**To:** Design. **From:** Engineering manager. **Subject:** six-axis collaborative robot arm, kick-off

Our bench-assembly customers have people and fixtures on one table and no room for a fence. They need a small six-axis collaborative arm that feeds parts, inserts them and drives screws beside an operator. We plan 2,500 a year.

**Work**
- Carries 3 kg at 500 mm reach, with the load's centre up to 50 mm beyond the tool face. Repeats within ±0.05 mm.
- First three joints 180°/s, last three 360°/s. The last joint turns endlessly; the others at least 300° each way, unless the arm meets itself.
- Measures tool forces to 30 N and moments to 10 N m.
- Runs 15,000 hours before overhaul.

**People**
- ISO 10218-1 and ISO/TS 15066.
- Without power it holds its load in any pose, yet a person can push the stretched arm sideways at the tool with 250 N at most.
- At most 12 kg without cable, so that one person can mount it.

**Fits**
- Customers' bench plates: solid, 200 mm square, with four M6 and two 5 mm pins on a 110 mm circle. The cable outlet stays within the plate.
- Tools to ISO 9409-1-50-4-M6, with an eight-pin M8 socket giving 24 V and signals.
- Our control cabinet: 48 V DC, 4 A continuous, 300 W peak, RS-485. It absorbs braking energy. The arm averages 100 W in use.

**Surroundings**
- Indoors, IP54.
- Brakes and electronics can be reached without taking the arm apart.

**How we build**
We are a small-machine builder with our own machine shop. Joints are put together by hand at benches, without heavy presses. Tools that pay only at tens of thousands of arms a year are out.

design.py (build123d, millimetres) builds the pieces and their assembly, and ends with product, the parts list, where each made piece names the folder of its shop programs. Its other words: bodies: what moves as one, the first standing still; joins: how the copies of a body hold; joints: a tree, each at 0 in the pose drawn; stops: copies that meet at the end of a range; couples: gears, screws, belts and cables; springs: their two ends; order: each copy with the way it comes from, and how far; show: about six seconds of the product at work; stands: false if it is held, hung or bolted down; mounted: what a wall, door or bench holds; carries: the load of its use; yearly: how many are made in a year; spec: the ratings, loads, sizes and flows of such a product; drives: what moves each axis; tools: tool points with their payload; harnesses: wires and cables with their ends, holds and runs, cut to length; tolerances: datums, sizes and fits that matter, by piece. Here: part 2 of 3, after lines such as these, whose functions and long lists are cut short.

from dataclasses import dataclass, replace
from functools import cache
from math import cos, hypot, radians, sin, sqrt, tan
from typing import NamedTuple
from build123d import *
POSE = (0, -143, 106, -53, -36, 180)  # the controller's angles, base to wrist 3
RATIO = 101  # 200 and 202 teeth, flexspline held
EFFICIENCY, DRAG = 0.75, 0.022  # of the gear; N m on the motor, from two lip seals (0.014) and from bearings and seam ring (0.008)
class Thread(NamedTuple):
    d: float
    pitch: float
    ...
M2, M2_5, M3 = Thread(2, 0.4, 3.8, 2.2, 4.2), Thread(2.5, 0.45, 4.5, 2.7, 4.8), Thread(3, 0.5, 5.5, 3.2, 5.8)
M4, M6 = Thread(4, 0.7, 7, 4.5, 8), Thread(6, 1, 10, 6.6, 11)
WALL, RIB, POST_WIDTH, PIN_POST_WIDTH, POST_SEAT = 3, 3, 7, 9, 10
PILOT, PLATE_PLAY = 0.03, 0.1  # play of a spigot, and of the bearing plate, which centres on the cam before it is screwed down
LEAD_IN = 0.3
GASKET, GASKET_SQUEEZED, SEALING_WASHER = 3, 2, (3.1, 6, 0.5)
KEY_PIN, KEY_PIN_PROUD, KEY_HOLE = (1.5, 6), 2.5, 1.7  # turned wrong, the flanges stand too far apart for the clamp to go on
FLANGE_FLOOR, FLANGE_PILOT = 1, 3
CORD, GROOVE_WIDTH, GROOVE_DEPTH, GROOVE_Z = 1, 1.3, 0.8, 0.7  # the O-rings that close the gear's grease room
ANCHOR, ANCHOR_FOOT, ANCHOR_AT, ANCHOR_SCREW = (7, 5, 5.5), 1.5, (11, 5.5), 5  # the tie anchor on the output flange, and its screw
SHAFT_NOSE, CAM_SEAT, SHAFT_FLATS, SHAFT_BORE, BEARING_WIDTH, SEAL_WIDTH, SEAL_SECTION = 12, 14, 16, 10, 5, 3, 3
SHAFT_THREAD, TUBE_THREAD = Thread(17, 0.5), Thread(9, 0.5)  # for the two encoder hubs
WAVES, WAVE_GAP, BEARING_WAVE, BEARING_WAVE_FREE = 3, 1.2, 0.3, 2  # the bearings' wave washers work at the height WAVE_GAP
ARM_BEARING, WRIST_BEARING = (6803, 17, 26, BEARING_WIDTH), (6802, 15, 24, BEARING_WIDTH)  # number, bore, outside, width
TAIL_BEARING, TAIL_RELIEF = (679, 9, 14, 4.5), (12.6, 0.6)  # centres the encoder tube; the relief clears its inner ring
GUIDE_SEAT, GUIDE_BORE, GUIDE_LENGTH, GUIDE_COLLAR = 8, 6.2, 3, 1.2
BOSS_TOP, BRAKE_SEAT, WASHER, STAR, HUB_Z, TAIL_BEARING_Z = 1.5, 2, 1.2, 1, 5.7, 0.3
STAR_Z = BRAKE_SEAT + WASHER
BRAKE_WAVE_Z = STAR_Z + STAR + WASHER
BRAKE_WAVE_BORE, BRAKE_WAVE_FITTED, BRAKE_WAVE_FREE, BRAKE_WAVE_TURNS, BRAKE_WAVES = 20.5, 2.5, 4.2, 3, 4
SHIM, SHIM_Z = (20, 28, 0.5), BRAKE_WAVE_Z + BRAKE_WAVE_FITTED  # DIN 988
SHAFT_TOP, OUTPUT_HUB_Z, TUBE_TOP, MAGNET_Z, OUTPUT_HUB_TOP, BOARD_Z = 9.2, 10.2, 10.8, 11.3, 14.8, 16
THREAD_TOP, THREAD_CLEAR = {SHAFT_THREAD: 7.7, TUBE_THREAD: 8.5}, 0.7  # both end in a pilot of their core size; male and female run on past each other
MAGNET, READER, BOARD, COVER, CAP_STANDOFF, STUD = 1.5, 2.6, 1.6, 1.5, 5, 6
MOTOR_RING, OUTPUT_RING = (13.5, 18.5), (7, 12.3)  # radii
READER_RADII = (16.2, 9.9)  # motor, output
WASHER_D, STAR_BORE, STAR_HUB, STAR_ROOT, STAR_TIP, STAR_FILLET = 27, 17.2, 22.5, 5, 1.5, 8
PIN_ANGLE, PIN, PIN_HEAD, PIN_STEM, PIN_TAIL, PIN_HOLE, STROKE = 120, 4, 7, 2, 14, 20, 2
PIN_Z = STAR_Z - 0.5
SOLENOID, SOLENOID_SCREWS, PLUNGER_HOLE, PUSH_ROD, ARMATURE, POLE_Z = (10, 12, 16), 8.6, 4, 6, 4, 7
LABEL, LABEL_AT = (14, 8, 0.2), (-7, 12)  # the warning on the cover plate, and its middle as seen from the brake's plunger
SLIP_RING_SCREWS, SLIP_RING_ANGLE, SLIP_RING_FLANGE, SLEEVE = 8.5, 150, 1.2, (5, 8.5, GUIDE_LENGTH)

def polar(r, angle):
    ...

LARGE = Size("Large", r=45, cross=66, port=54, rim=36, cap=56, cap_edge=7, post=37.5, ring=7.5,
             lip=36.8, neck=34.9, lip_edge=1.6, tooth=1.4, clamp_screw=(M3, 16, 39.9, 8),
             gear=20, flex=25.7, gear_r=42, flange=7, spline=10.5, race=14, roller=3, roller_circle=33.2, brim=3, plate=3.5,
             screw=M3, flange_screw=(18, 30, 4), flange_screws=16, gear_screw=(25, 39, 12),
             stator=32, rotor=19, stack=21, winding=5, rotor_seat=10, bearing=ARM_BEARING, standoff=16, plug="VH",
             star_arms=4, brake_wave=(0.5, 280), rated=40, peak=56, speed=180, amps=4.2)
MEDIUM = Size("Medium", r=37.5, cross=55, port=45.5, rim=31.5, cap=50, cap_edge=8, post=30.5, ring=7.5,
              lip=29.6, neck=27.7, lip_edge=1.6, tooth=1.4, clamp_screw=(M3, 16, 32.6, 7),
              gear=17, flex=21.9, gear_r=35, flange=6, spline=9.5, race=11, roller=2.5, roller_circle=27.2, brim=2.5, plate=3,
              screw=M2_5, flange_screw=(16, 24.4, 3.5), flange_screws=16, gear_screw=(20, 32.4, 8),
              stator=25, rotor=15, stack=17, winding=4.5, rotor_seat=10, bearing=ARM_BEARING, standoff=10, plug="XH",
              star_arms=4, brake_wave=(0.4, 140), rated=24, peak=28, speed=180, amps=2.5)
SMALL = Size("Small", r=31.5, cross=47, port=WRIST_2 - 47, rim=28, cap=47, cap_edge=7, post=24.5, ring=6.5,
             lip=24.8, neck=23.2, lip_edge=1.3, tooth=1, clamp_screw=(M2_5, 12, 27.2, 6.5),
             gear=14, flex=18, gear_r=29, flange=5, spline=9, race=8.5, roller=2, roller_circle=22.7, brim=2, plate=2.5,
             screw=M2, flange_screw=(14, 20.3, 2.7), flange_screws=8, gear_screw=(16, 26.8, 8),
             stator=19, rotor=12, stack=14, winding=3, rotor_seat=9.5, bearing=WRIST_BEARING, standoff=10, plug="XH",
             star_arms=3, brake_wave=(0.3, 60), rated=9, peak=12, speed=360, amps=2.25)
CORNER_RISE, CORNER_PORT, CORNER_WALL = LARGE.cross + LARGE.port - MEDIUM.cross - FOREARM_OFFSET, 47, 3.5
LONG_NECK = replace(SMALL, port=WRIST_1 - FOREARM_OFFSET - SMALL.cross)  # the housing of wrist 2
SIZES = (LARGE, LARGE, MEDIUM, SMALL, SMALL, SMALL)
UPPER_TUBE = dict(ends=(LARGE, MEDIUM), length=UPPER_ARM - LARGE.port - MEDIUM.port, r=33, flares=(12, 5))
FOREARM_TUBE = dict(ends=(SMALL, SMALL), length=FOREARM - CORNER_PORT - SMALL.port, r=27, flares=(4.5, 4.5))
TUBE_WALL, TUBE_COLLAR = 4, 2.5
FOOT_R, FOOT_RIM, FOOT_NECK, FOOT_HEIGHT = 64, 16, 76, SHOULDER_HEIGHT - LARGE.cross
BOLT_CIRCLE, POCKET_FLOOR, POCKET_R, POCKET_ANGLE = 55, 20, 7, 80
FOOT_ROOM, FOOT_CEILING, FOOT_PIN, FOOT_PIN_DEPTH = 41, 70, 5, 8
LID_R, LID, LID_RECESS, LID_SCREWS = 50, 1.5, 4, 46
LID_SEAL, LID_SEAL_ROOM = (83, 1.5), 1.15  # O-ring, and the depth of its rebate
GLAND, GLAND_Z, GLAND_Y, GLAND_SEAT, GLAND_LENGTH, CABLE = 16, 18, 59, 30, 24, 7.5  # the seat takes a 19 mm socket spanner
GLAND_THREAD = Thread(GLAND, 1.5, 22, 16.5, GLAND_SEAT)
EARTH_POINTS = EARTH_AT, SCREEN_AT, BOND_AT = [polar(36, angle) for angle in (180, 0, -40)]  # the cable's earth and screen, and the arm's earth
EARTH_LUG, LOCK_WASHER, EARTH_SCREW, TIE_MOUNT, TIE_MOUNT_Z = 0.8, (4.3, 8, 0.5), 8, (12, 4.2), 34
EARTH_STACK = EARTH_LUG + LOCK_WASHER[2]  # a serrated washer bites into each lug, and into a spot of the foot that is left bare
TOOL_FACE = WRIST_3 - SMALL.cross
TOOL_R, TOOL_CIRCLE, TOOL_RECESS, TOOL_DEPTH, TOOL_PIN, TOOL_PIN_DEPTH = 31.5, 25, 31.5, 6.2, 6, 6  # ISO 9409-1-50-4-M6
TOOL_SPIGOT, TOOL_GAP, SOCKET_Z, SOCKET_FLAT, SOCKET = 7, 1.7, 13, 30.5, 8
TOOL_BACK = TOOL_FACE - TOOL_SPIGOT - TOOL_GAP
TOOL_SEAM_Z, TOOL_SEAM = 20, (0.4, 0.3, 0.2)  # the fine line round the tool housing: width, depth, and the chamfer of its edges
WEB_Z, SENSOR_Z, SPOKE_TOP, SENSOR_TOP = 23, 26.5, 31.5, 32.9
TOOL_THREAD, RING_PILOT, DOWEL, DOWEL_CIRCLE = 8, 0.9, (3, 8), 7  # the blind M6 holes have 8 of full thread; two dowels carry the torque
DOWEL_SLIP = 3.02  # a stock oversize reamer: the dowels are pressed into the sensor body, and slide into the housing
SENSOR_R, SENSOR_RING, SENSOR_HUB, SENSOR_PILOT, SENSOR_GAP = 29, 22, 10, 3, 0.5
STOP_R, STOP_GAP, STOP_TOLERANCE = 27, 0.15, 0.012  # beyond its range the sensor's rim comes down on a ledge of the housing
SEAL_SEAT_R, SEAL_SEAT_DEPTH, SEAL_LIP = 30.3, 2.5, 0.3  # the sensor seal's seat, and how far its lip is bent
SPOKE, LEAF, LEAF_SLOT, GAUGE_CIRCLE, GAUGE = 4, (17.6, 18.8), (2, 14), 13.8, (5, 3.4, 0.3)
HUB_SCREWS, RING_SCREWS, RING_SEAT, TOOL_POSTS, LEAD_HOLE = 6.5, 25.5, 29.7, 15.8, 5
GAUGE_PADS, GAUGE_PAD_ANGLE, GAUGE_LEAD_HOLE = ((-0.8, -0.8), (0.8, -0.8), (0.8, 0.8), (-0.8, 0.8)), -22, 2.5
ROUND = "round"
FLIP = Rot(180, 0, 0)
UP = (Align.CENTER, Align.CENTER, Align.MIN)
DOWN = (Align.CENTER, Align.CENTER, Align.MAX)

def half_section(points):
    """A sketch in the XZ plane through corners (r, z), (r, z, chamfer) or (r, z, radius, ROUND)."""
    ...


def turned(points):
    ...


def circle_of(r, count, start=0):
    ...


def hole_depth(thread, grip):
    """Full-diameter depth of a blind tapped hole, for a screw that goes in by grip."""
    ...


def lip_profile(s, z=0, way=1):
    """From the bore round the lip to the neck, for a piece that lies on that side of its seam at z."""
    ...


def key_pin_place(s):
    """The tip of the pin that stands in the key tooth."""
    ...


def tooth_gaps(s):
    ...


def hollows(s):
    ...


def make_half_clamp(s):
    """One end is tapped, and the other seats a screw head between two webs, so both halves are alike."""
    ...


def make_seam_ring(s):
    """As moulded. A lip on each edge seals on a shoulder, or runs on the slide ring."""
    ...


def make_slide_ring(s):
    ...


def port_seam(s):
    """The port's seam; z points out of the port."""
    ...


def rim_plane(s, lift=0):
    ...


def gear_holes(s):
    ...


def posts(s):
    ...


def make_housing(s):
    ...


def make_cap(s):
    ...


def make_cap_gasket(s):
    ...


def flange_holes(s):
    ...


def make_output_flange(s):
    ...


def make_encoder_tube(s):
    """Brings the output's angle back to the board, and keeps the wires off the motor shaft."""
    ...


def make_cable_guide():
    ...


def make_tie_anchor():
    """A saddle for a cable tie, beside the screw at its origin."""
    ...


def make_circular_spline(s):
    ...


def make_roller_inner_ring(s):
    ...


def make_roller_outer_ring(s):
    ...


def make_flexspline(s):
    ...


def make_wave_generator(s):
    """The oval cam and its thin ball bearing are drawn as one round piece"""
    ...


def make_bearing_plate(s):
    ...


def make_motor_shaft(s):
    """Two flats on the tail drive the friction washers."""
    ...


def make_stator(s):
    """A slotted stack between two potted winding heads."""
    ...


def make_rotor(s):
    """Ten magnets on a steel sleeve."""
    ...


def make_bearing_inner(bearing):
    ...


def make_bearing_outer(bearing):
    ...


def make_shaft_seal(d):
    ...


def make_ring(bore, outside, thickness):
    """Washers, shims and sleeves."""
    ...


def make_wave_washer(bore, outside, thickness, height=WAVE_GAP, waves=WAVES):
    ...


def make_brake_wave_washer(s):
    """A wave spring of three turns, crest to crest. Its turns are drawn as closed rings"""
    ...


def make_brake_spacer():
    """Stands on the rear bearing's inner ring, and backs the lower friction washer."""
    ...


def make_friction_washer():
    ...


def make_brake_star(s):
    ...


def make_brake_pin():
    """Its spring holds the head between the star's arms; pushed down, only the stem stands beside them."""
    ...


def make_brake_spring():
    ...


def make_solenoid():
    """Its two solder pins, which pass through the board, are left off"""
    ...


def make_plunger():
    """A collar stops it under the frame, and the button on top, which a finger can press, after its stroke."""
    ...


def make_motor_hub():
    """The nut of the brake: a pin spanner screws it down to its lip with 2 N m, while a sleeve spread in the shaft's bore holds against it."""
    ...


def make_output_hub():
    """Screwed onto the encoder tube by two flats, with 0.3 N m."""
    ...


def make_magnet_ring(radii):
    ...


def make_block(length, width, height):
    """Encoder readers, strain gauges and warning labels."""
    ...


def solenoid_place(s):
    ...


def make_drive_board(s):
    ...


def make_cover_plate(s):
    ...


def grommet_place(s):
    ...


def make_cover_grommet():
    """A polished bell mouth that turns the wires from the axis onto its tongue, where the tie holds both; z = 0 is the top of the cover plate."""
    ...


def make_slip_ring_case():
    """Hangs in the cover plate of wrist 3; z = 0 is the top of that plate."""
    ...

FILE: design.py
def make_slip_ring_rotor():
    """A silicone sleeve on its stub drives it from the output hub, takes up run-out and pulls out for service; z = 0 is the top of that hub."""
    stub, top = SLEEVE[0] / 2, SMALL.cover_z + COVER - SMALL.deck - OUTPUT_HUB_TOP - 0.5
    return turned([(0, -GUIDE_LENGTH), (stub, -GUIDE_LENGTH, LEAD_IN), (stub, 0), (5, 0), (5, 1.5), (2.5, 1.5), (2.5, top), (0, top)])


# ---------------------------------------------------------------- foot, tubes and corner
FOOT_SEAM = Pos(0, 0, FOOT_HEIGHT) * Rot(0, 0, -90)
GLAND_PLANE = Plane((0, GLAND_Y, GLAND_Z), z_dir=(0, 1, 0))


def foot_profile():
    s, seal, rebate = LARGE, LID_SEAL[0] / 2 + LID_SEAL[1], LID_RECESS + LID_SEAL_ROOM
    return [*lip_profile(s, FOOT_HEIGHT, -1), (s.r, FOOT_HEIGHT - s.half, 0.3), (s.r, FOOT_NECK, 25, ROUND), (FOOT_R, FOOT_RIM, 3, ROUND), (FOOT_R, 0, 0.5),
            (LID_R, 0, 0.5), (LID_R, LID_RECESS), (seal, LID_RECESS), (seal, rebate), (FOOT_ROOM, rebate, LEAD_IN),
            (FOOT_ROOM, FOOT_CEILING, 1, ROUND), (s.bore, FOOT_CEILING, 0.5)]


def make_foot():
    with BuildSketch() as pocket:
        apex = -POCKET_R / sin(radians(POCKET_ANGLE / 2))
        x, y = polar(40, POCKET_ANGLE / 2)
        Polygon((apex, 0), (apex + x, -y), (apex + x, y), align=None)
        fillet(pocket.vertices().sort_by(Axis.X)[0], POCKET_R)
    with BuildPart() as foot:
        revolve(half_section(foot_profile()), Axis.Z)
        add(FOOT_SEAM * FLIP * hollows(LARGE), mode=Mode.SUBTRACT)
        with BuildSketch(Plane.XY.offset(POCKET_FLOOR)), PolarLocations(BOLT_CIRCLE, 4, 45):
            add(pocket.sketch)
        extrude(amount=FOOT_HEIGHT, mode=Mode.SUBTRACT)
        with PolarLocations(BOLT_CIRCLE, 4, 45):
            Hole(M6.clear / 2)
        with PolarLocations(BOLT_CIRCLE, 2):  # seats for two locating pins
            Hole(FOOT_PIN / 2, FOOT_PIN_DEPTH)
        with PolarLocations(LID_SCREWS, 4, 30):
            Hole(M3.d / 2, LID_RECESS + hole_depth(M3, 6 - LID))
        with Locations((0, 0, FOOT_CEILING)), Locations(EARTH_POINTS):
            Cylinder(M4.d / 2, hole_depth(M4, EARTH_SCREW - EARTH_STACK), align=UP, mode=Mode.SUBTRACT)
        with Locations(GLAND_PLANE):
            Cylinder(GLAND_SEAT / 2, 10, align=UP, mode=Mode.SUBTRACT)
            Hole(GLAND / 2, 22)
    return foot.part


def foot_lid_outline():
    with BuildSketch() as lid:
        Circle(LID_R - 0.4)
        with PolarLocations(LID_SCREWS, 4, 30):
            Circle(1.7, mode=Mode.SUBTRACT)
    return lid.sketch


def make_foot_lid():
    with BuildPart() as lid:
        extrude(foot_lid_outline(), LID)
    return lid.part


def make_cable_gland():
    with BuildPart() as gland:
        revolve(half_section([(0, -8), (GLAND / 2, -8, 0.8), (GLAND / 2, 3.5), (9.5, 3.5), (9.5, 14, 3, ROUND), (5.5, GLAND_LENGTH), (0, GLAND_LENGTH)]), Axis.Z)
        with BuildSketch():
            RegularPolygon(9.5, 6, major_radius=False)
        extrude(amount=3)
        Hole(CABLE / 2)
    return gland.part


def make_tie_mount():
    """Its adhesive back follows the wall of the foot"""
    width, height = TIE_MOUNT
    with BuildPart() as mount:
        Box(width, width, 1.8, align=UP)
        Box(4, 7, height, align=UP)
        with Locations((0, 0, 1.8)):
            Box(4, 3.5, 1.4, align=UP, mode=Mode.SUBTRACT)
        with Locations((0, 0, FOOT_ROOM)):
            Cylinder(FOOT_ROOM, width, rotation=(90, 0, 0), mode=Mode.INTERSECT)
    return mount.part


def tube_profile(ends, length, r, flares):
    a, b = ends
    inner, start, end = r - TUBE_WALL, a.half + TUBE_COLLAR, length - b.half - TUBE_COLLAR
    outside = [*lip_profile(a), (a.r, a.half, 0.3), (a.r, start, 1.5, ROUND), (r, start + flares[0], 6, ROUND),
               (r, end - flares[1], 6, ROUND), (b.r, end, 1.5, ROUND), (b.r, length - b.half, 0.3), *lip_profile(b, length, -1)[::-1]]
    return [*outside, (b.bore, end - 4), (inner, end - 10), (inner, start + 10), (a.bore, start + 4)]


def make_tube(ends, length, r, flares):
    with BuildPart() as tube:
        revolve(half_section(tube_profile(ends, length, r, flares)), Axis.Z)
        add(tooth_gaps(ends[0]), mode=Mode.SUBTRACT)
        add(Pos(0, 0, length) * FLIP * tooth_gaps(ends[1]), mode=Mode.SUBTRACT)
    return tube.part


CORNER_SEAM = Location(Plane((CORNER_PORT, 0, CORNER_RISE), x_dir=(0, 0, 1), z_dir=(1, 0, 0)))


def corner_bend(wall):
    """Circles that fan through a quarter turn, from the elbow's diameter to the forearm's."""
    centre = Vector(CORNER_PORT - SMALL.half, 0, MEDIUM.half)
    with BuildPart() as bend:
        for angle in range(0, 91, 15):
            x, z = polar(1, angle)
            inner, outer = (centre + Vector(-(centre.X + way * MEDIUM.r) * x, 0, (CORNER_RISE - centre.Z + way * SMALL.r) * z) for way in (-1, 1))
            across = inner - outer
            with BuildSketch(Plane((inner + outer) / 2, x_dir=across, z_dir=across.cross(Vector(0, 1, 0)))):
                Circle(across.length / 2 - wall)
        loft()
    return bend.part


def corner_room():
    with BuildPart() as room:
        add(corner_bend(CORNER_WALL))
        split(bisect_by=Plane.XY.offset(MEDIUM.half + WALL))
        split(bisect_by=Plane.YZ.offset(CORNER_PORT - SMALL.half - WALL), keep=Keep.BOTTOM)
        for s, seam in ((MEDIUM, Location()), (SMALL, CORNER_SEAM)):
            with Locations(seam):
                Cylinder(s.bore, 16)
    return room.part


def make_elbow_corner():
    with BuildPart() as corner:
        add(corner_bend(0))
        for s, seam in ((MEDIUM, Location()), (SMALL, CORNER_SEAM * FLIP)):
            add(seam * turned([*lip_profile(s), (s.bore, s.half)]))
            add(seam * hollows(s), mode=Mode.SUBTRACT)
        add(corner_room(), mode=Mode.SUBTRACT)
    return corner.part


# ---------------------------------------------------------------- tool end; z runs from the last seam to the tool face
SOCKET_PLANE = Plane((SOCKET_FLAT, 0, SOCKET_Z), x_dir=(0, 1, 0), z_dir=(1, 0, 0))
SOCKET_PAD, SOCKET_DEPTH, SOCKET_THREAD = 12, 7, Thread(SOCKET, 1, 11.5, 8.5, 12)


def tool_housing_profile():
    s, skirt, seat, ledge = SMALL, SENSOR_R + SENSOR_GAP, TOOL_BACK - SEAL_SEAT_DEPTH, SENSOR_Z + SENSOR_GAP - STOP_GAP
    width, depth, edge = TOOL_SEAM
    low, high = TOOL_SEAM_Z - width / 2, TOOL_SEAM_Z + width / 2
    seam = [(s.r, low, edge), (s.r - depth, low), (s.r - depth, high), (s.r, high, edge)]
    return [*lip_profile(s), (s.r, s.half, 0.3), *seam, (s.r, TOOL_BACK, 0.8), (SEAL_SEAT_R, TOOL_BACK), (SEAL_SEAT_R, seat), (skirt, seat),
            (skirt, ledge), (STOP_R, ledge), (STOP_R, SENSOR_Z), (SENSOR_PILOT, SENSOR_Z), (SENSOR_PILOT, WEB_Z), (s.bore, WEB_Z, 1, ROUND)]


def make_tool_housing():
    with BuildPart() as housing:
        revolve(half_section(tool_housing_profile()), Axis.Z)
        add(hollows(SMALL), mode=Mode.SUBTRACT)
        with Locations((0, 0, SENSOR_Z)):
            for places, d in ((circle_of(HUB_SCREWS, 4, 45), M3.clear), (circle_of(TOOL_POSTS, 2, 45), M3.d), (circle_of(GAUGE_CIRCLE, 4), LEAD_HOLE),
                              (circle_of(DOWEL_CIRCLE, 2), DOWEL_SLIP)):
                with Locations(places):
                    Hole(d / 2, 5)
        with Locations(SOCKET_PLANE):
            Box(30, SOCKET_PAD, 5, align=UP, mode=Mode.SUBTRACT)
            Hole(SOCKET / 2, 13)
    return housing.part


def sensor_seal_profile():
    bore, r, low, tip = SENSOR_R + 0.4, SEAL_SEAT_R + 0.1, -SEAL_SEAT_DEPTH, TOOL_GAP + SEAL_LIP
    return [(bore, low), (r, low), (r, 0), (bore + 0.6, 0), (bore + 0.6, tip - 1.35), (bore + 1.6, tip - 0.35), (bore + 1.25, tip), (bore, tip - 1.25)]


def make_sensor_seal():
    """As moulded. Its foot sits in the housing; only the thin lip touches the tool flange, with about 1 N."""
    return turned(sensor_seal_profile())


def sensor_window():
    """One of four windows, which leave a hub on four spokes."""
    with BuildSketch() as window:
        with Locations((SPOKE / 2, SPOKE / 2)):
            Rectangle(LEAF[0] - SPOKE / 2, LEAF[0] - SPOKE / 2, align=Align.MIN)
        Circle(SENSOR_RING - 0.5, mode=Mode.INTERSECT)
        Circle(SENSOR_HUB + 0.5, mode=Mode.SUBTRACT)
        fillet(window.vertices(), 1.7)
    return window.sketch


def make_sensor_body():
    """Each gauged spoke ends on a thin leaf, so that the cross yields in all six ways"""
    with BuildPart() as body:
        revolve(half_section(sensor_profile()), Axis.Z)
        with BuildSketch():
            with PolarLocations(0, 4):
                add(sensor_window())
            with PolarLocations(LEAF[1] + LEAF_SLOT[0] / 2, 4):
                SlotCenterToCenter(LEAF_SLOT[1] - LEAF_SLOT[0], LEAF_SLOT[0], rotation=90)
        extrude(amount=SPOKE_TOP, mode=Mode.SUBTRACT)
        with PolarLocations(HUB_SCREWS, 4, 45):
            Hole(M3.d / 2)
        with PolarLocations(DOWEL_CIRCLE, 2):
            Hole(DOWEL[0] / 2)
        with PolarLocations(RING_SCREWS, 8, 22.5):
            Hole(M2_5.counterbore / 2, RING_SEAT)
            Hole(M2_5.clear / 2)
    return body.part


def sensor_profile():
    pilot, back = SENSOR_PILOT - PILOT / 2, SENSOR_Z + SENSOR_GAP
    return [(0, SENSOR_Z - 2), (pilot, SENSOR_Z - 2, LEAD_IN), (pilot, SENSOR_Z), (SENSOR_HUB, SENSOR_Z), (SENSOR_HUB, back), (SENSOR_R, back, LEAD_IN),
            (SENSOR_R, SENSOR_TOP), (SENSOR_RING, SENSOR_TOP, 0.2), (SENSOR_RING, SPOKE_TOP), (0, SPOKE_TOP)]


def tool_flange_profile():
    pilot, back, floor = SENSOR_RING - PILOT / 2, SENSOR_TOP - RING_PILOT, TOOL_FACE - TOOL_DEPTH
    return [(0, back), (pilot, back, LEAD_IN), (pilot, SENSOR_TOP), (SENSOR_R, SENSOR_TOP, LEAD_IN), (SENSOR_R, TOOL_BACK + TOOL_GAP),
            (TOOL_R, TOOL_BACK + TOOL_GAP, 0.3), (TOOL_R, TOOL_FACE, 1), (TOOL_RECESS / 2, TOOL_FACE, 0.5), (TOOL_RECESS / 2, floor), (0, floor)]


def make_tool_flange():
    """ISO 9409-1-50-4-M6"""
    with BuildPart() as flange:
        revolve(half_section(tool_flange_profile()), Axis.Z)
        with Locations((0, 0, TOOL_FACE)):
            with PolarLocations(TOOL_CIRCLE, 4, 45):
                CounterSinkHole(M6.d / 2, M6.clear / 2, hole_depth(M6, TOOL_THREAD), counter_sink_angle=90)
            with Locations((TOOL_CIRCLE, 0)):
                CounterSinkHole(TOOL_PIN / 2, M6.clear / 2, TOOL_PIN_DEPTH, counter_sink_angle=90)
        with Locations((0, 0, SENSOR_TOP)), PolarLocations(RING_SCREWS, 8, 22.5):
            Hole(M2_5.d / 2, hole_depth(M2_5, RING_SEAT + 8 - SENSOR_TOP))
    return flange.part


def tool_board_outline():
    with BuildSketch() as outline:
        Circle(SMALL.bore - 0.3)
    return outline.sketch


def tool_board_holes():
    return [*((*p, M3.clear) for p in circle_of(TOOL_POSTS, 2, -45)), *((*p, GAUGE_LEAD_HOLE) for p in circle_of(GAUGE_CIRCLE, 4))]


def make_tool_board():
    with BuildPart() as board:
        extrude(tool_board_outline(), BOARD)
        for x, y, d in tool_board_holes():
            with Locations((x, y)):
                Hole(d / 2)
    return board.part


def make_tool_socket():
    """M8, eight pins, IEC 61076-2-104"""
    with BuildPart() as socket:
        revolve(half_section([(0, -SOCKET_DEPTH), (SOCKET / 2, -SOCKET_DEPTH, 0.4), (SOCKET / 2, 7.5, 0.4), (2.8, 7.5), (2.8, 2.5), (0, 2.5)]), Axis.Z)
        with BuildSketch():
            RegularPolygon(5, 6, major_radius=False)
        extrude(amount=2)
        with Locations((0, 0, 2.5)), Locations((0, 0), *circle_of(1.8, 7)):
            Cylinder(0.3, 4, align=UP)
    return socket.part


def make_o_ring(bore, cord):
    with BuildPart() as ring:
        Torus((bore + cord) / 2, cord / 2)
    return ring.part


# ---------------------------------------------------------------- standard parts
# Socket screws are of class 12.9. All screws and standoffs but those of the caps take a medium thread locker,
# and the two encoder hubs a weak one
@cache
def make_cap_screw(thread, length):
    """ISO 4762"""
    d = thread.d
    with BuildPart() as screw:
        revolve(half_section([(0, -length), (d / 2, -length, 0.12 * d), (d / 2, 0), (thread.head / 2, 0), (thread.head / 2, d, 0.1 * d), (0, d)]), Axis.Z)
        with BuildSketch(Plane.XY.offset(d)):
            RegularPolygon(min(d - 0.5, 3) / 2, 6, major_radius=False)
        extrude(amount=-0.55 * d, mode=Mode.SUBTRACT)
    return screw.part


@cache
def make_button_screw(length):
    """ISO 7380, M3"""
    with BuildPart() as screw:
        with BuildSketch(Plane.XZ):
            with BuildLine():
                Polyline((1.25, 1.65), (0, 1.65), (0, -length), (1.15, -length), (1.5, 0.35 - length), (1.5, 0), (2.85, 0), (2.85, 0.25))
                RadiusArc((2.85, 0.25), (1.25, 1.65), -4)
            make_face()
        revolve(axis=Axis.Z)
        with BuildSketch(Plane.XY.offset(1.65)):
            RegularPolygon(1, 6, major_radius=False)
        extrude(amount=-1.1, mode=Mode.SUBTRACT)
    return screw.part


def make_dowel(d, length):
    """ISO 2338, m6"""
    return turned([(0, 0), (d / 2, 0, LEAD_IN), (d / 2, length, LEAD_IN), (0, length)])


@cache
def make_spring_pin(d, length):
    """ISO 8752, as fitted"""
    with BuildPart() as pin:
        revolve(half_section([(0.3 * d, 0), (d / 2, 0, 0.1 * d), (d / 2, length, 0.1 * d), (0.3 * d, length)]), Axis.Z)
        Box(d, 0.1 * d, length, align=(Align.MIN, Align.CENTER, Align.MIN), mode=Mode.SUBTRACT)
    return pin.part


@cache
def make_lock_washer():
    """DIN 6798 A, pressed flat"""
    bore, outside, thickness = LOCK_WASHER
    with BuildPart() as washer:
        Cylinder(outside / 2, thickness, align=UP)
        Hole(bore / 2)
        with PolarLocations(outside / 2, 11):
            Box(2, 0.3, thickness, align=UP, mode=Mode.SUBTRACT)
    return washer.part


def make_nut():
    """ISO 4032, M2"""
    with BuildPart() as nut:
        with BuildSketch():
            RegularPolygon(2, 6, major_radius=False)
        extrude(amount=1.6)
        Hole(M2.d / 2)
    return nut.part


def standoff_thread(length):
    return min(length - 1, 7)


@cache
def make_standoff(length):
    """M3, 5 across flats, with a stud below z = 0."""
    with BuildPart() as standoff:
        with BuildSketch():
            RegularPolygon(2.5, 6, major_radius=False, rotation=30)
        extrude(amount=length)
        Cylinder(M3.d / 2, STUD, align=DOWN)
        with Locations((0, 0, length)):
            Hole(M3.d / 2, standoff_thread(length))
    return standoff.part


# ---------------------------------------------------------------- where the modules stand
def turn(angle):
    return Rot(0, 0, angle)


BASE = FOOT_SEAM * turn(POSE[0])
SHOULDER = BASE * port_seam(LARGE) * turn(POSE[1] + 90)
UPPER_START = SHOULDER * port_seam(LARGE)
UPPER_END = UPPER_START * Pos(0, 0, UPPER_TUBE["length"]) * FLIP
ELBOW = UPPER_END * port_seam(MEDIUM).inverse()
CORNER = ELBOW * turn(180 + POSE[2]) * FLIP
FORE_START = CORNER * CORNER_SEAM
FORE_END = FORE_START * Pos(0, 0, FOREARM_TUBE["length"]) * FLIP
FIRST_WRIST = FORE_END * port_seam(SMALL).inverse()
SECOND_WRIST = FIRST_WRIST * turn(-90 - POSE[3]) * port_seam(LONG_NECK).inverse()
THIRD_WRIST = SECOND_WRIST * turn(-POSE[4]) * port_seam(SMALL).inverse()
TOOL = THIRD_WRIST * turn(-POSE[5]) * FLIP

CASES = (BASE, SHOULDER, ELBOW, FIRST_WRIST, SECOND_WRIST, THIRD_WRIST)
OUTPUTS = (FOOT_SEAM, BASE * port_seam(LARGE), CORNER * FLIP, SECOND_WRIST * port_seam(LONG_NECK), THIRD_WRIST * port_seam(SMALL), TOOL * FLIP)
LINKS = ("foot", "shoulder link", "upper arm", "forearm", "wrist 1 link", "wrist 2 link", "tool end")
CASE_LINKS, OUTPUT_LINKS = (1, 2, 2, 3, 4, 5), (0, 1, 3, 4, 5, 6)
AXES = ("base", "shoulder", "elbow", "wrist 1", "wrist 2", "wrist 3")
# Size, place (the teeth lie on its +z side) and link of each seam
SEAMS = ((LARGE, OUTPUTS[0], 0), (LARGE, OUTPUTS[1], 1), (LARGE, UPPER_START, 2), (MEDIUM, UPPER_END, 2), (MEDIUM, OUTPUTS[2], 3),
         (SMALL, FORE_START, 3), (SMALL, FORE_END, 3), (SMALL, OUTPUTS[3], 4), (SMALL, OUTPUTS[4], 5), (SMALL, OUTPUTS[5], 6))


def each(make, size, frames=CASES):
    """A copy in every module of that size."""
    return [at * make(s) for s, at in zip(SIZES, frames) if s is size]


def in_all(piece, places, frames=CASES, sizes=SIZES):
    """Copies of one piece at places(size) in every module of those sizes."""
    return [at * place * piece for s, at in zip(SIZES, frames) if s in sizes for place in places(s)]


def on_deck(height, place=lambda s: Location()):
    return lambda s: [place(s) * Pos(0, 0, s.deck + height)]


def on_posts(height):
    return lambda s: [Pos(x, y, height(s)) for x, y in posts(s)]


def at_seams(piece, size, places=(Location(),)):
    return [at * place * piece for s, at, _ in SEAMS if s is size for place in places]


def half_clamps(s):
    return at_seams(make_half_clamp(s), s, (turn(0), turn(180)))


def clamp_screws(s):
    thread, length, offset, seat = s.clamp_screw
    return at_seams(make_cap_screw(thread, length), s, [turn(a) * Pos(seat, offset) * Rot(0, 90, 0) for a in (0, 180)])


def gear_screws(size):
    return in_all(make_cap_screw(size.screw, size.gear_screw[0]), lambda s: [Pos(x, y, s.gear_seat) * FLIP for x, y in gear_holes(s)], sizes=[size])


def flange_screws(size):
    length, _, seat = size.flange_screw
    return in_all(make_cap_screw(size.screw, length), lambda s: [Pos(x, y, seat) * FLIP for x, y in flange_holes(s)], OUTPUTS, [size])


def seats_of(bearing):
    return lambda s: [Pos(0, 0, z) for kind, z in ((s.bearing, s.front_bearing_z), (ARM_BEARING, s.rear_wall)) if kind is bearing]


def under_front_bearing(s):
    return [Pos(0, 0, s.front_bearing_z - WAVE_GAP)]


def in_bearing_plate(s):
    return [Pos(0, 0, s.shaft_seal_z + SEAL_WIDTH) * FLIP]


def on_pilot(s):
    return [Pos(0, 0, s.flange + GROOVE_Z + GROOVE_WIDTH / 2)]


def in_brim(s):
    return [Pos(0, 0, s.plate_z - GROOVE_DEPTH / 2)]


def under_solenoid(s):
    return [solenoid_place(s) * Pos(0, y, s.deck + BOARD_Z) * FLIP for y in (-SOLENOID_SCREWS / 2, SOLENOID_SCREWS / 2)]


def in_tool(piece, places, z):
    return [TOOL * Pos(x, y, z) * FLIP * piece for x, y in places]


ARM_SIZES = (LARGE, MEDIUM)

if __name__ == "__main__":
    assembly = Compound(children=[
        Location() * make_foot(),  # Foot-1
        Pos(0, 0, LID_RECESS - LID) * make_foot_lid(),  # Foot lid-1
        Pos(0, 0, LID_RECESS + LID_SEAL_ROOM / 2) * make_o_ring(*LID_SEAL),  # Lid seal-1
        *[Pos(x, y, LID_RECESS - LID) * FLIP * make_button_screw(6) for x, y in circle_of(LID_SCREWS, 4, 30)],  # Lid screw
        GLAND_PLANE.location * make_cable_gland(),  # Cable gland-1
        *[Pos(x, y, FOOT_CEILING - EARTH_STACK) * FLIP * make_cap_screw(M4, EARTH_SCREW) for x, y in EARTH_POINTS],  # Earth screw
        *[Pos(x, y, FOOT_CEILING - LOCK_WASHER[2]) * make_lock_washer() for x, y in EARTH_POINTS],  # Earth lock washer
        Pos(0, -FOOT_ROOM, TIE_MOUNT_Z) * Rot(-90, 0, 0) * make_tie_mount(),  # Tie mount-1
        UPPER_START * make_tube(**UPPER_TUBE),  # Upper tube-1
        CORNER * make_elbow_corner(),  # Elbow corner-1
        FORE_START * make_tube(**FOREARM_TUBE),  # Forearm tube-1

        *each(make_housing, LARGE),  # Large housing
        *each(make_housing, MEDIUM),  # Medium housing
        *[at * make_housing(SMALL) for at in (FIRST_WRIST, THIRD_WRIST)],  # Small housing
        SECOND_WRIST * make_housing(LONG_NECK),  # Long-neck housing-1

        *each(make_cap, LARGE),  # Large cap
        *in_all(make_cap_gasket(LARGE), lambda s: [rim_plane(s).location], sizes=[LARGE]),  # Large cap gasket
        *at_seams(make_seam_ring(LARGE), LARGE),  # Large seam ring
        *each(make_slide_ring, LARGE),  # Large slide ring
        *half_clamps(LARGE),  # Large half clamp
        *clamp_screws(LARGE),  # Large clamp screw
        *each(make_output_flange, LARGE, OUTPUTS),  # Large output flange
        *flange_screws(LARGE),  # Large flange screw
        *each(make_encoder_tube, LARGE, OUTPUTS),  # Large encoder tube
        *each(make_circular_spline, LARGE, OUTPUTS),  # Large circular spline
        *each(make_roller_inner_ring, LARGE, OUTPUTS),  # Large crossed roller inner ring
        *each(make_roller_outer_ring, LARGE),  # Large crossed roller outer ring
        *each(make_flexspline, LARGE),  # Large flexspline
        *each(make_wave_generator, LARGE),  # Large wave generator
        *gear_screws(LARGE),  # Large gear screw
        *in_all(make_o_ring(LARGE.flange_seal, CORD), on_pilot, OUTPUTS, [LARGE]),  # Large flange seal
        *in_all(make_o_ring(LARGE.brim_seal, CORD), in_brim, sizes=[LARGE]),  # Large brim seal
        *each(make_bearing_plate, LARGE),  # Large bearing plate
        *each(make_motor_shaft, LARGE),  # Large motor shaft
        *each(make_stator, LARGE),  # Large stator
        *each(make_rotor, LARGE),  # Large rotor
        *in_all(make_brake_star(LARGE), on_deck(STAR_Z), sizes=[LARGE]),  # Large brake star
        *in_all(make_brake_wave_washer(LARGE), on_deck(BRAKE_WAVE_Z), sizes=[LARGE]),  # Large brake wave washer
        *in_all(make_drive_board(LARGE), on_deck(BOARD_Z), sizes=[LARGE]),  # Large drive board
        *in_all(make_cover_plate(LARGE), lambda s: [Pos(0, 0, s.cover_z)], sizes=[LARGE]),  # Large cover plate

        *each(make_cap, MEDIUM),  # Medium cap
        *in_all(make_cap_gasket(MEDIUM), lambda s: [rim_plane(s).location], sizes=[MEDIUM]),  # Medium cap gasket
        *at_seams(make_seam_ring(MEDIUM), MEDIUM),  # Medium seam ring
        *each(make_slide_ring, MEDIUM),  # Medium slide ring
        *half_clamps(MEDIUM),  # Medium half clamp
        *clamp_screws(MEDIUM),  # Medium clamp screw
        *each(make_output_flange, MEDIUM, OUTPUTS),  # Medium output flange
        *flange_screws(MEDIUM),  # Medium flange screw
        *each(make_encoder_tube, MEDIUM, OUTPUTS),  # Medium encoder tube
        *each(make_circular_spline, MEDIUM, OUTPUTS),  # Medium circular spline
        *each(make_roller_inner_ring, MEDIUM, OUTPUTS),  # Medium crossed roller inner ring
        *each(make_roller_outer_ring, MEDIUM),  # Medium crossed roller outer ring
        *each(make_flexspline, MEDIUM),  # Medium flexspline
        *each(make_wave_generator, MEDIUM),  # Medium wave generator
        *gear_screws(MEDIUM),  # Medium gear screw
        *in_all(make_o_ring(MEDIUM.flange_seal, CORD), on_pilot, OUTPUTS, [MEDIUM]),  # Medium flange seal
        *in_all(make_o_ring(MEDIUM.brim_seal, CORD), in_brim, sizes=[MEDIUM]),  # Medium brim seal
        *each(make_bearing_plate, MEDIUM),  # Medium bearing plate
        *each(make_motor_shaft, MEDIUM),  # Medium motor shaft
        *each(make_stator, MEDIUM),  # Medium stator
        *each(make_rotor, MEDIUM),  # Medium rotor
        *in_all(make_brake_star(MEDIUM), on_deck(STAR_Z), sizes=[MEDIUM]),  # Medium brake star
        *in_all(make_brake_wave_washer(MEDIUM), on_deck(BRAKE_WAVE_Z), sizes=[MEDIUM]),  # Medium brake wave washer
        *in_all(make_drive_board(MEDIUM), on_deck(BOARD_Z), sizes=[MEDIUM]),  # Medium drive board
        *in_all(make_cover_plate(MEDIUM), lambda s: [Pos(0, 0, s.cover_z)], sizes=[MEDIUM]),  # Medium cover plate

        *each(make_cap, SMALL),  # Small cap
        *in_all(make_cap_gasket(SMALL), lambda s: [rim_plane(s).location], sizes=[SMALL]),  # Small cap gasket
        *at_seams(make_seam_ring(SMALL), SMALL),  # Small seam ring
        *each(make_slide_ring, SMALL),  # Small slide ring
        *half_clamps(SMALL),  # Small half clamp
        *clamp_screws(SMALL),  # Small clamp screw
        *each(make_output_flange, SMALL, OUTPUTS),  # Small output flange
        *flange_screws(SMALL),  # Small flange screw
        *each(make_encoder_tube, SMALL, OUTPUTS),  # Small encoder tube
        *each(make_circular_spline, SMALL, OUTPUTS),  # Small circular spline
        *each(make_roller_inner_ring, SMALL, OUTPUTS),  # Small crossed roller inner ring
        *each(make_roller_outer_ring, SMALL),  # Small crossed roller outer ring
        *each(make_flexspline, SMALL),  # Small flexspline
        *each(make_wave_generator, SMALL),  # Small wave generator
        *gear_screws(SMALL),  # Small gear screw
        *in_all(make_o_ring(SMALL.flange_seal, CORD), on_pilot, OUTPUTS, [SMALL]),  # Small flange seal
        *in_all(make_o_ring(SMALL.brim_seal, CORD), in_brim, sizes=[SMALL]),  # Small brim seal
        *each(make_bearing_plate, SMALL),  # Small bearing plate
        *each(make_motor_shaft, SMALL),  # Small motor shaft
        *each(make_stator, SMALL),  # Small stator
        *each(make_rotor, SMALL),  # Small rotor
        *in_all(make_brake_star(SMALL), on_deck(STAR_Z), sizes=[SMALL]),  # Small brake star
        *in_all(make_brake_wave_washer(SMALL), on_deck(BRAKE_WAVE_Z), sizes=[SMALL]),  # Small brake wave washer
        *in_all(make_drive_board(SMALL), on_deck(BOARD_Z), sizes=[SMALL]),  # Small drive board
        *in_all(make_cover_plate(SMALL), lambda s: [Pos(0, 0, s.cover_z)], sizes=[SMALL]),  # Small cover plate

        *[at * key_pin_place(s) * make_spring_pin(*KEY_PIN) for s, at, _ in SEAMS],  # Key pin
        *[at * Pos(*ANCHOR_AT, FLANGE_FLOOR) * FLIP * make_tie_anchor() for at in OUTPUTS[1:-1]],  # Tie anchor
        *[at * Pos(*ANCHOR_AT, FLANGE_FLOOR - ANCHOR_FOOT) * FLIP * make_cap_screw(M2_5, ANCHOR_SCREW) for at in OUTPUTS[1:-1]],  # Tie anchor screw
        *in_all(make_bearing_inner(ARM_BEARING), seats_of(ARM_BEARING)),  # Arm bearing inner ring
        *in_all(make_bearing_outer(ARM_BEARING), seats_of(ARM_BEARING)),  # Arm bearing outer ring
        *in_all(make_wave_washer(21, 25.6, BEARING_WAVE), under_front_bearing, sizes=ARM_SIZES),  # Arm bearing wave washer
        *in_all(make_shaft_seal(2 * LARGE.journal), in_bearing_plate, sizes=ARM_SIZES),  # Arm shaft seal
        *in_all(make_bearing_inner(WRIST_BEARING), seats_of(WRIST_BEARING)),  # Wrist bearing inner ring
        *in_all(make_bearing_outer(WRIST_BEARING), seats_of(WRIST_BEARING)),  # Wrist bearing outer ring
        *in_all(make_wave_washer(19, 23.6, BEARING_WAVE), under_front_bearing, sizes=[SMALL]),  # Wrist bearing wave washer
        *in_all(make_shaft_seal(2 * SMALL.journal), in_bearing_plate, sizes=[SMALL]),  # Wrist shaft seal
        *in_all(make_shaft_seal(SHAFT_NOSE), lambda s: [Pos(0, 0, s.nose_seal_z)], OUTPUTS),  # Nose seal
        *in_all(make_bearing_inner(TAIL_BEARING), on_deck(TAIL_BEARING_Z), OUTPUTS),  # Tail bearing inner ring
        *in_all(make_bearing_outer(TAIL_BEARING), on_deck(TAIL_BEARING_Z)),  # Tail bearing outer ring
        *in_all(make_cover_grommet(), lambda s: [grommet_place(s)])[:-1],  # Cover grommet
        *in_all(make_brake_spacer(), on_deck(0)),  # Brake spacer
        *in_all(make_ring(*SHIM), on_deck(SHIM_Z)),  # Brake shim
        *in_all(make_cable_guide(), lambda s: [Pos(0, 0, FLANGE_FLOOR) * FLIP, Pos(0, 0, s.deck + OUTPUT_HUB_TOP)], OUTPUTS)[:-1],  # Cable guide
        *in_all(make_friction_washer(), lambda s: [Pos(0, 0, s.deck + z) for z in (BRAKE_SEAT, STAR_Z + STAR)]),  # Friction washer
        *in_all(make_brake_spring(), on_deck(-PIN_HOLE, solenoid_place)),  # Brake spring
        *in_all(make_brake_pin(), on_deck(PIN_Z, solenoid_place)),  # Brake pin
        *in_all(make_solenoid(), on_deck(BOARD_Z + BOARD, solenoid_place)),  # Brake solenoid
        *in_all(make_plunger(), on_deck(BOARD_Z + BOARD, solenoid_place)),  # Solenoid plunger
        *in_all(make_block(*LABEL), lambda s: [solenoid_place(s) * Pos(*LABEL_AT, s.cover_z + COVER)]),  # Warning label
        *in_all(make_cap_screw(M2, 4), under_solenoid),  # Solenoid screw
        *in_all(make_motor_hub(), on_deck(0)),  # Motor encoder hub
        *in_all(make_magnet_ring(MOTOR_RING), on_deck(MAGNET_Z)),  # Motor encoder ring
        *in_all(make_output_hub(), on_deck(0), OUTPUTS),  # Output encoder hub
        *in_all(make_magnet_ring(OUTPUT_RING), on_deck(MAGNET_Z), OUTPUTS),  # Output encoder ring
        *in_all(make_block(5, 5, READER), lambda s: [Pos(-r, 0, s.deck + BOARD_Z - READER) for r in READER_RADII]),  # Encoder reader
        *in_all(make_standoff(BOARD_Z), on_posts(lambda s: s.deck)),  # Long standoff
        *in_all(make_standoff(LARGE.standoff), on_posts(lambda s: s.board_top), sizes=[LARGE]),  # Long standoff
        *in_all(make_standoff(SMALL.standoff), on_posts(lambda s: s.board_top), sizes=[MEDIUM, SMALL]),  # Cover standoff
        *in_all(make_standoff(CAP_STANDOFF), on_posts(lambda s: s.cover_z + COVER)),  # Short standoff
        *in_all(make_ring(*SEALING_WASHER), on_posts(lambda s: s.notch_z)),  # Sealing washer
        *in_all(make_button_screw(6), on_posts(lambda s: s.notch_z + SEALING_WASHER[2])),  # Cap screw
        THIRD_WRIST * Pos(0, 0, SMALL.cover_z + COVER) * make_slip_ring_case(),  # Slip ring case-1
        OUTPUTS[5] * Pos(0, 0, SMALL.deck + OUTPUT_HUB_TOP) * make_slip_ring_rotor(),  # Slip ring rotor-1
        OUTPUTS[5] * Pos(0, 0, SMALL.deck + OUTPUT_HUB_TOP - GUIDE_LENGTH) * make_ring(*SLEEVE),  # Slip ring sleeve-1
        *[THIRD_WRIST * Pos(x, y, SMALL.cover_z) * FLIP * make_nut() for x, y in circle_of(SLIP_RING_SCREWS, 2, SLIP_RING_ANGLE)],  # Slip ring nut
        *[THIRD_WRIST * Pos(x, y, SMALL.cover_z + COVER + SLIP_RING_FLANGE) * make_cap_screw(M2, 5) for x, y in circle_of(SLIP_RING_SCREWS, 2, SLIP_RING_ANGLE)],  # Slip ring screw
        TOOL * make_tool_housing(),  # Tool housing-1
        TOOL * make_sensor_body(),  # Sensor body-1
        TOOL * make_tool_flange(),  # Tool flange-1
        TOOL * Pos(0, 0, TOOL_BACK) * make_sensor_seal(),  # Sensor seal-1
        TOOL * SOCKET_PLANE.location * make_tool_socket(),  # Tool socket-1
        TOOL * Pos(0, 0, WEB_Z - CAP_STANDOFF) * FLIP * make_tool_board(),  # Tool board-1
        *[TOOL * turn(a) * Pos(GAUGE_CIRCLE, 0, SENSOR_Z + SENSOR_GAP) * FLIP * make_block(*GAUGE) for a in range(0, 360, 90)],  # Strain gauge
        *in_tool(make_cap_screw(M3, 8), circle_of(HUB_SCREWS, 4, 45), WEB_Z),  # Sensor hub screw
        *in_tool(make_dowel(*DOWEL), circle_of(DOWEL_CIRCLE, 2), WEB_Z + DOWEL[1]),  # Sensor dowel
        *in_tool(make_cap_screw(M2_5, 8), circle_of(RING_SCREWS, 8, 22.5), RING_SEAT),  # Sensor ring screw
        *in_tool(make_standoff(CAP_STANDOFF), circle_of(TOOL_POSTS, 2, 45), WEB_Z),  # Short standoff
        *in_tool(make_button_screw(5), circle_of(TOOL_POSTS, 2, 45), WEB_Z - CAP_STANDOFF - BOARD),  # Tool board screw
    ])


# ================================================================ the product
def point(frame, *xyz):
    return [round(v, 4) for v in (frame * Pos(*xyz)).position]


def way(frame, *xyz):
    return [round(v, 6) for v in (frame * Pos(*xyz)).position - frame.position]


def numbered(name, count, first=1):
    return [f"{name}-{first + k}" for k in range(count)]


def put(copies, frame, side, travel):
    return {"put": [copies] if isinstance(copies, str) else copies, "from": way(frame, *side), "travel": travel}


def made(name, material, finish, **more):
    return {name: {"folder": name.lower().replace(" ", "_").replace("-", "_"), "material": material, "finish": finish, **more}}


def bought(name, what, material, finish, grams, **more):
    return {name: {"bought": what, "material": material, "finish": finish, "grams": grams, **more}}


def tapped(thread, places, z0, z1, male=False):
    return [{"male": male, "d": thread.d, "pitch": thread.pitch, "from": [x, y, z0], "to": [x, y, z1]} for x, y in places]


def hub_thread(thread, s=None):
    """In an encoder hub or, with a size, on the tail that takes it."""
    if s:
        return tapped(thread, [(0, 0)], s.deck + THREAD_TOP[thread], s.deck + HUB_Z - THREAD_CLEAR, male=True)
    return tapped(thread, [(0, 0)], HUB_Z, THREAD_TOP[thread] + THREAD_CLEAR)


ABOVE, BELOW = (0, 0, 1), (0, 0, -1)
GREY, BLUE, BRIGHT = "#85878a paint", "#8db8dc plastic", "aluminium"
AL, HARD_AL, CAST_AL, SHEET_AL = "aluminium 6061-T6", "aluminium 7075-T6", "aluminium A356", "aluminium 5052-H32"
GEAR_PARTS = ("circular spline", "crossed roller inner ring", "crossed roller outer ring", "flexspline", "wave generator")
GEAR_GRAMS = {LARGE: (132, 146, 201, 60, 90), MEDIUM: (59, 66, 117, 38, 54), SMALL: (44, 38, 60, 21, 31)}
MOTOR_GRAMS = {LARGE: (404, 129), MEDIUM: (198, 49), SMALL: (79, 18)}  # stator, rotor
HOUSINGS = ("Large housing-1", "Large housing-2", "Medium housing-1", "Small housing-1", "Long-neck housing-1", "Small housing-2")


def pieces_of(s):
    """The pieces that belong to one size of module."""
    n, (thickness, force) = s.name, s.brake_wave
    gear = f"strain wave reducer, hat type, size {s.gear}, 100:1, hollow, with sealed crossed roller bearing"
    motor = f"frameless brushless motor {2 * s.stator} x {s.stack}, 48 V, {s.amps} A, {s.rated / RATIO / EFFICIENCY + DRAG:.3f} N m"
    pieces = {
        **made(f"{n} housing", CAST_AL, GREY), **made(f"{n} cap", "PC-ABS", BLUE), **made(f"{n} cap gasket", "foam", "black rubber"),
        **made(f"{n} seam ring", "rubber NBR", "black rubber"), **made(f"{n} slide ring", "PTFE", "light grey plastic"),
        **made(f"{n} half clamp", HARD_AL, BRIGHT), **made(f"{n} output flange", HARD_AL, BRIGHT), **made(f"{n} bearing plate", AL, BRIGHT),
        **made(f"{n} encoder tube", "stainless steel 304", "stainless steel", threads=hub_thread(TUBE_THREAD, s)),
        **made(f"{n} motor shaft", "alloy steel 42CrMo4", "steel", threads=hub_thread(SHAFT_THREAD, s)),
        **made(f"{n} brake star", "spring steel", "blackened steel"), **made(f"{n} drive board", "FR4", "green"), **made(f"{n} cover plate", SHEET_AL, BRIGHT),
        **bought(f"{n} stator", motor, "electrical steel M270-35A", "copper", MOTOR_GRAMS[s][0]),
        **bought(f"{n} rotor", motor, "steel", "nickel", MOTOR_GRAMS[s][1]),
        **bought(f"{n} brake wave washer", f"wave spring washer {BRAKE_WAVE_BORE} x {WASHER_D} x {thickness}, {BRAKE_WAVE_TURNS} turns of {BRAKE_WAVES} waves, "
                 f"free height {BRAKE_WAVE_FREE}, {force} N at {BRAKE_WAVE_FITTED}", "spring steel", "blackened steel", round(5.7 * thickness, 1), flexible=True),
        f"{n} flange seal": {"bought": f"ORING {s.flange_seal:g}x{CORD}"}, f"{n} brim seal": {"bought": f"ORING {s.brim_seal}x{CORD}"},
        f"{n} gear screw": {"bought": f"ISO4762 M{s.screw.d}x{s.gear_screw[0]}"},
        f"{n} flange screw": {"bought": f"ISO4762 M{s.screw.d}x{s.flange_screw[0]}"},
        f"{n} clamp screw": {"bought": f"ISO4762 M{s.clamp_screw[0].d}x{s.clamp_screw[1]}"},
    }
    for part, grams in zip(GEAR_PARTS, GEAR_GRAMS[s]):
        pieces |= bought(f"{n} {part}", gear, "steel", "steel", grams)
    pieces[f"{n} crossed roller inner ring"]["threads"] = tapped(s.screw, flange_holes(s), s.spline_top, s.flange_holes_end)
    return pieces


def seal_piece(name, d):
    """The lip presses with 0.1 N/mm, at a friction of 0.2."""
    return bought(name, f"radial shaft seal {d} x {d + 2 * SEAL_SECTION} x {SEAL_WIDTH} NBR, without spring, PTFE-faced lip", "rubber NBR", "black rubber", 1)


def bearing_pieces(family, s):
    number, bore, outside, _ = s.bearing
    return {f"{family} bearing inner ring": {"bought": f"BEARING {number}"}, f"{family} bearing outer ring": {"bought": f"BEARING {number}"},
            **bought(f"{family} bearing wave washer", f"wave washer for a {outside} mm bearing seat, free height {BEARING_WAVE_FREE}, 30 N",
                     "spring steel", "blackened steel", 0.4, flexible=True),
            **seal_piece(f"{family} shaft seal", bore)}


def standoff_piece(name, length):
    threads = tapped(M3, [(0, 0)], 0, -STUD, male=True) + tapped(M3, [(0, 0)], length, length - standoff_thread(length))
    return bought(name, f"hexagon standoff M3 x {length}, male-female, 5 across flats", "brass", "nickel", round(0.18 * length, 1), threads=threads)


# The coil gets the full 48 V for 0.1 s (800 ampere-turns), and then 15% of it by pulses (120 ampere-turns)
SOLENOID_NAME = "open-frame push solenoid 10 x 12 x 16, 120 ohm, with solder pins: 0.8 N at 2 mm stroke on a 48 V pulse, holds 1.2 N on 0.45 W"
SLIP_RING_NAME = "capsule slip ring 11 mm, 5 circuits, 60 V 2 A, with leads"
TAIL_BEARING_NAME = "ball bearing 679 ZZ C3, 9 x 14 x 4.5"
PIECES = {
    **made("Foot", AL, BRIGHT), **made("Foot lid", SHEET_AL, BRIGHT), **made("Upper tube", AL, BRIGHT), **made("Forearm tube", AL, BRIGHT),
    **made("Elbow corner", CAST_AL, GREY), **made("Long-neck housing", CAST_AL, GREY),
    **pieces_of(LARGE), **pieces_of(MEDIUM), **pieces_of(SMALL), **bearing_pieces("Arm", LARGE), **bearing_pieces("Wrist", SMALL),
    **made("Cable guide", "PA6", "white plastic"), **made("Friction washer", "phosphor bronze", "bronze"),
    **made("Cover grommet", "PA6", "black plastic"), **made("Brake spacer", "free-cutting steel 11SMnPb30", "blackened steel"),
    **made("Brake pin", "bearing steel 100Cr6", "steel"), **made("Brake spring", "stainless steel 304", "stainless steel"),
    **made("Motor encoder hub", "alloy steel 42CrMo4", "blackened steel"), **made("Output encoder hub", AL, BRIGHT),
    **made("Tool housing", AL, BRIGHT), **made("Sensor body", HARD_AL, BRIGHT), **made("Tool flange", AL, BRIGHT), **made("Tool board", "FR4", "green"),
    **made("Sensor seal", "silicone", "dark grey rubber"),
    **standoff_piece("Long standoff", BOARD_Z), **standoff_piece("Cover standoff", SMALL.standoff), **standoff_piece("Short standoff", CAP_STANDOFF),
    **seal_piece("Nose seal", SHAFT_NOSE), **bought("Brake shim", "shim washer DIN 988 20 x 28 x 0.5, chosen from 0.1 to 1", "steel", "steel", 1.2),
    **bought("Tail bearing inner ring", TAIL_BEARING_NAME, "steel", "steel", 0.7), **bought("Tail bearing outer ring", TAIL_BEARING_NAME, "steel", "steel", 1.2),
    **bought("Earth lock washer", "serrated lock washer DIN 6798 A 4.3", "spring steel", "zinc steel", 0.1),
    **bought("Brake solenoid", SOLENOID_NAME, "steel", "zinc steel", 11, threads=tapped(M2, circle_of(SOLENOID_SCREWS / 2, 2, 90), 0, 4)),
    **bought("Solenoid plunger", SOLENOID_NAME, "steel", "nickel", 1.7),
    **bought("Motor encoder ring", "magnetic encoder ring 27 x 37, two tracks", "ferrite", "dark grey plastic", 3),
    **bought("Output encoder ring", "magnetic encoder ring 14 x 24.6, two tracks, absolute", "ferrite", "dark grey plastic", 2),
    **bought("Encoder reader", "absolute magnetic encoder reader, 19 bit, SPI, 3.3 V, air gap 0.6, surface mount", "plastic", "black plastic", 0.2),
    **bought("Slip ring case", SLIP_RING_NAME, "plastic", "black plastic", 3), **bought("Slip ring rotor", SLIP_RING_NAME, "plastic", "black plastic", 2),
    **bought("Slip ring sleeve", "silicone sleeve 5 x 8.5 x 3", "silicone", "white rubber", 0.2),
    **bought("Strain gauge", "foil strain gauge, four grids in two half bridges, 1 kohm, with leads", "plastic", "#c8862a plastic", 0.05),
    **bought("Tool socket", "M8 panel connector, 8 pins, 30 V 1.5 A, IP67 with its seal, with leads", "brass", "nickel", 5, threads=tapped(SOCKET_THREAD, [(0, 0)], 0, -SOCKET_DEPTH, male=True)),
    **bought("Cable gland", "cable gland M16 x 1.5 with sealing ring and strain relief, for 5 to 10 mm", "PA6", "black plastic", 7, threads=tapped(GLAND_THREAD, [(0, 0)], 0, -8, male=True)),
    **bought("Tie mount", "self-adhesive cable tie mount 12 x 12", "PA6", "white plastic", 0.4),
    **bought("Tie anchor", "screw-down cable tie mount for M2.5", "PA6", "white plastic", 0.2),
    **bought("Key pin", "slotted spring pin ISO 8752 1.5 x 6", "spring steel", "blackened steel", 0.05),
    **bought("Sealing washer", "nylon sealing washer 3.1 x 6 x 0.5", "PA6", "black plastic", 0.02),
    **bought("Warning label", "self-adhesive polyester label 14 x 8, black on yellow: PROP ARM FIRST", "plastic", "#f2c200 plastic", 0.03),
    "Lid seal": {"bought": "ORING 83x1.5"}, "Tie anchor screw": {"bought": "ISO4762 M2.5x5"},
    "Sensor dowel": {"bought": "ISO2338 3x8"}, "Slip ring nut": {"bought": "ISO4032 M2"},
    "Cap screw": {"bought": "ISO7380 M3x6"}, "Tool board screw": {"bought": "ISO7380 M3x5"}, "Lid screw": {"bought": "ISO7380 M3x6"},
    "Solenoid screw": {"bought": "ISO4762 M2x4"}, "Slip ring screw": {"bought": "ISO4762 M2x5"}, "Earth screw": {"bought": "ISO4762 M4x8"},
    "Sensor hub screw": {"bought": "ISO4762 M3x8"}, "Sensor ring screw": {"bought": "ISO4762 M2.5x8"},
}
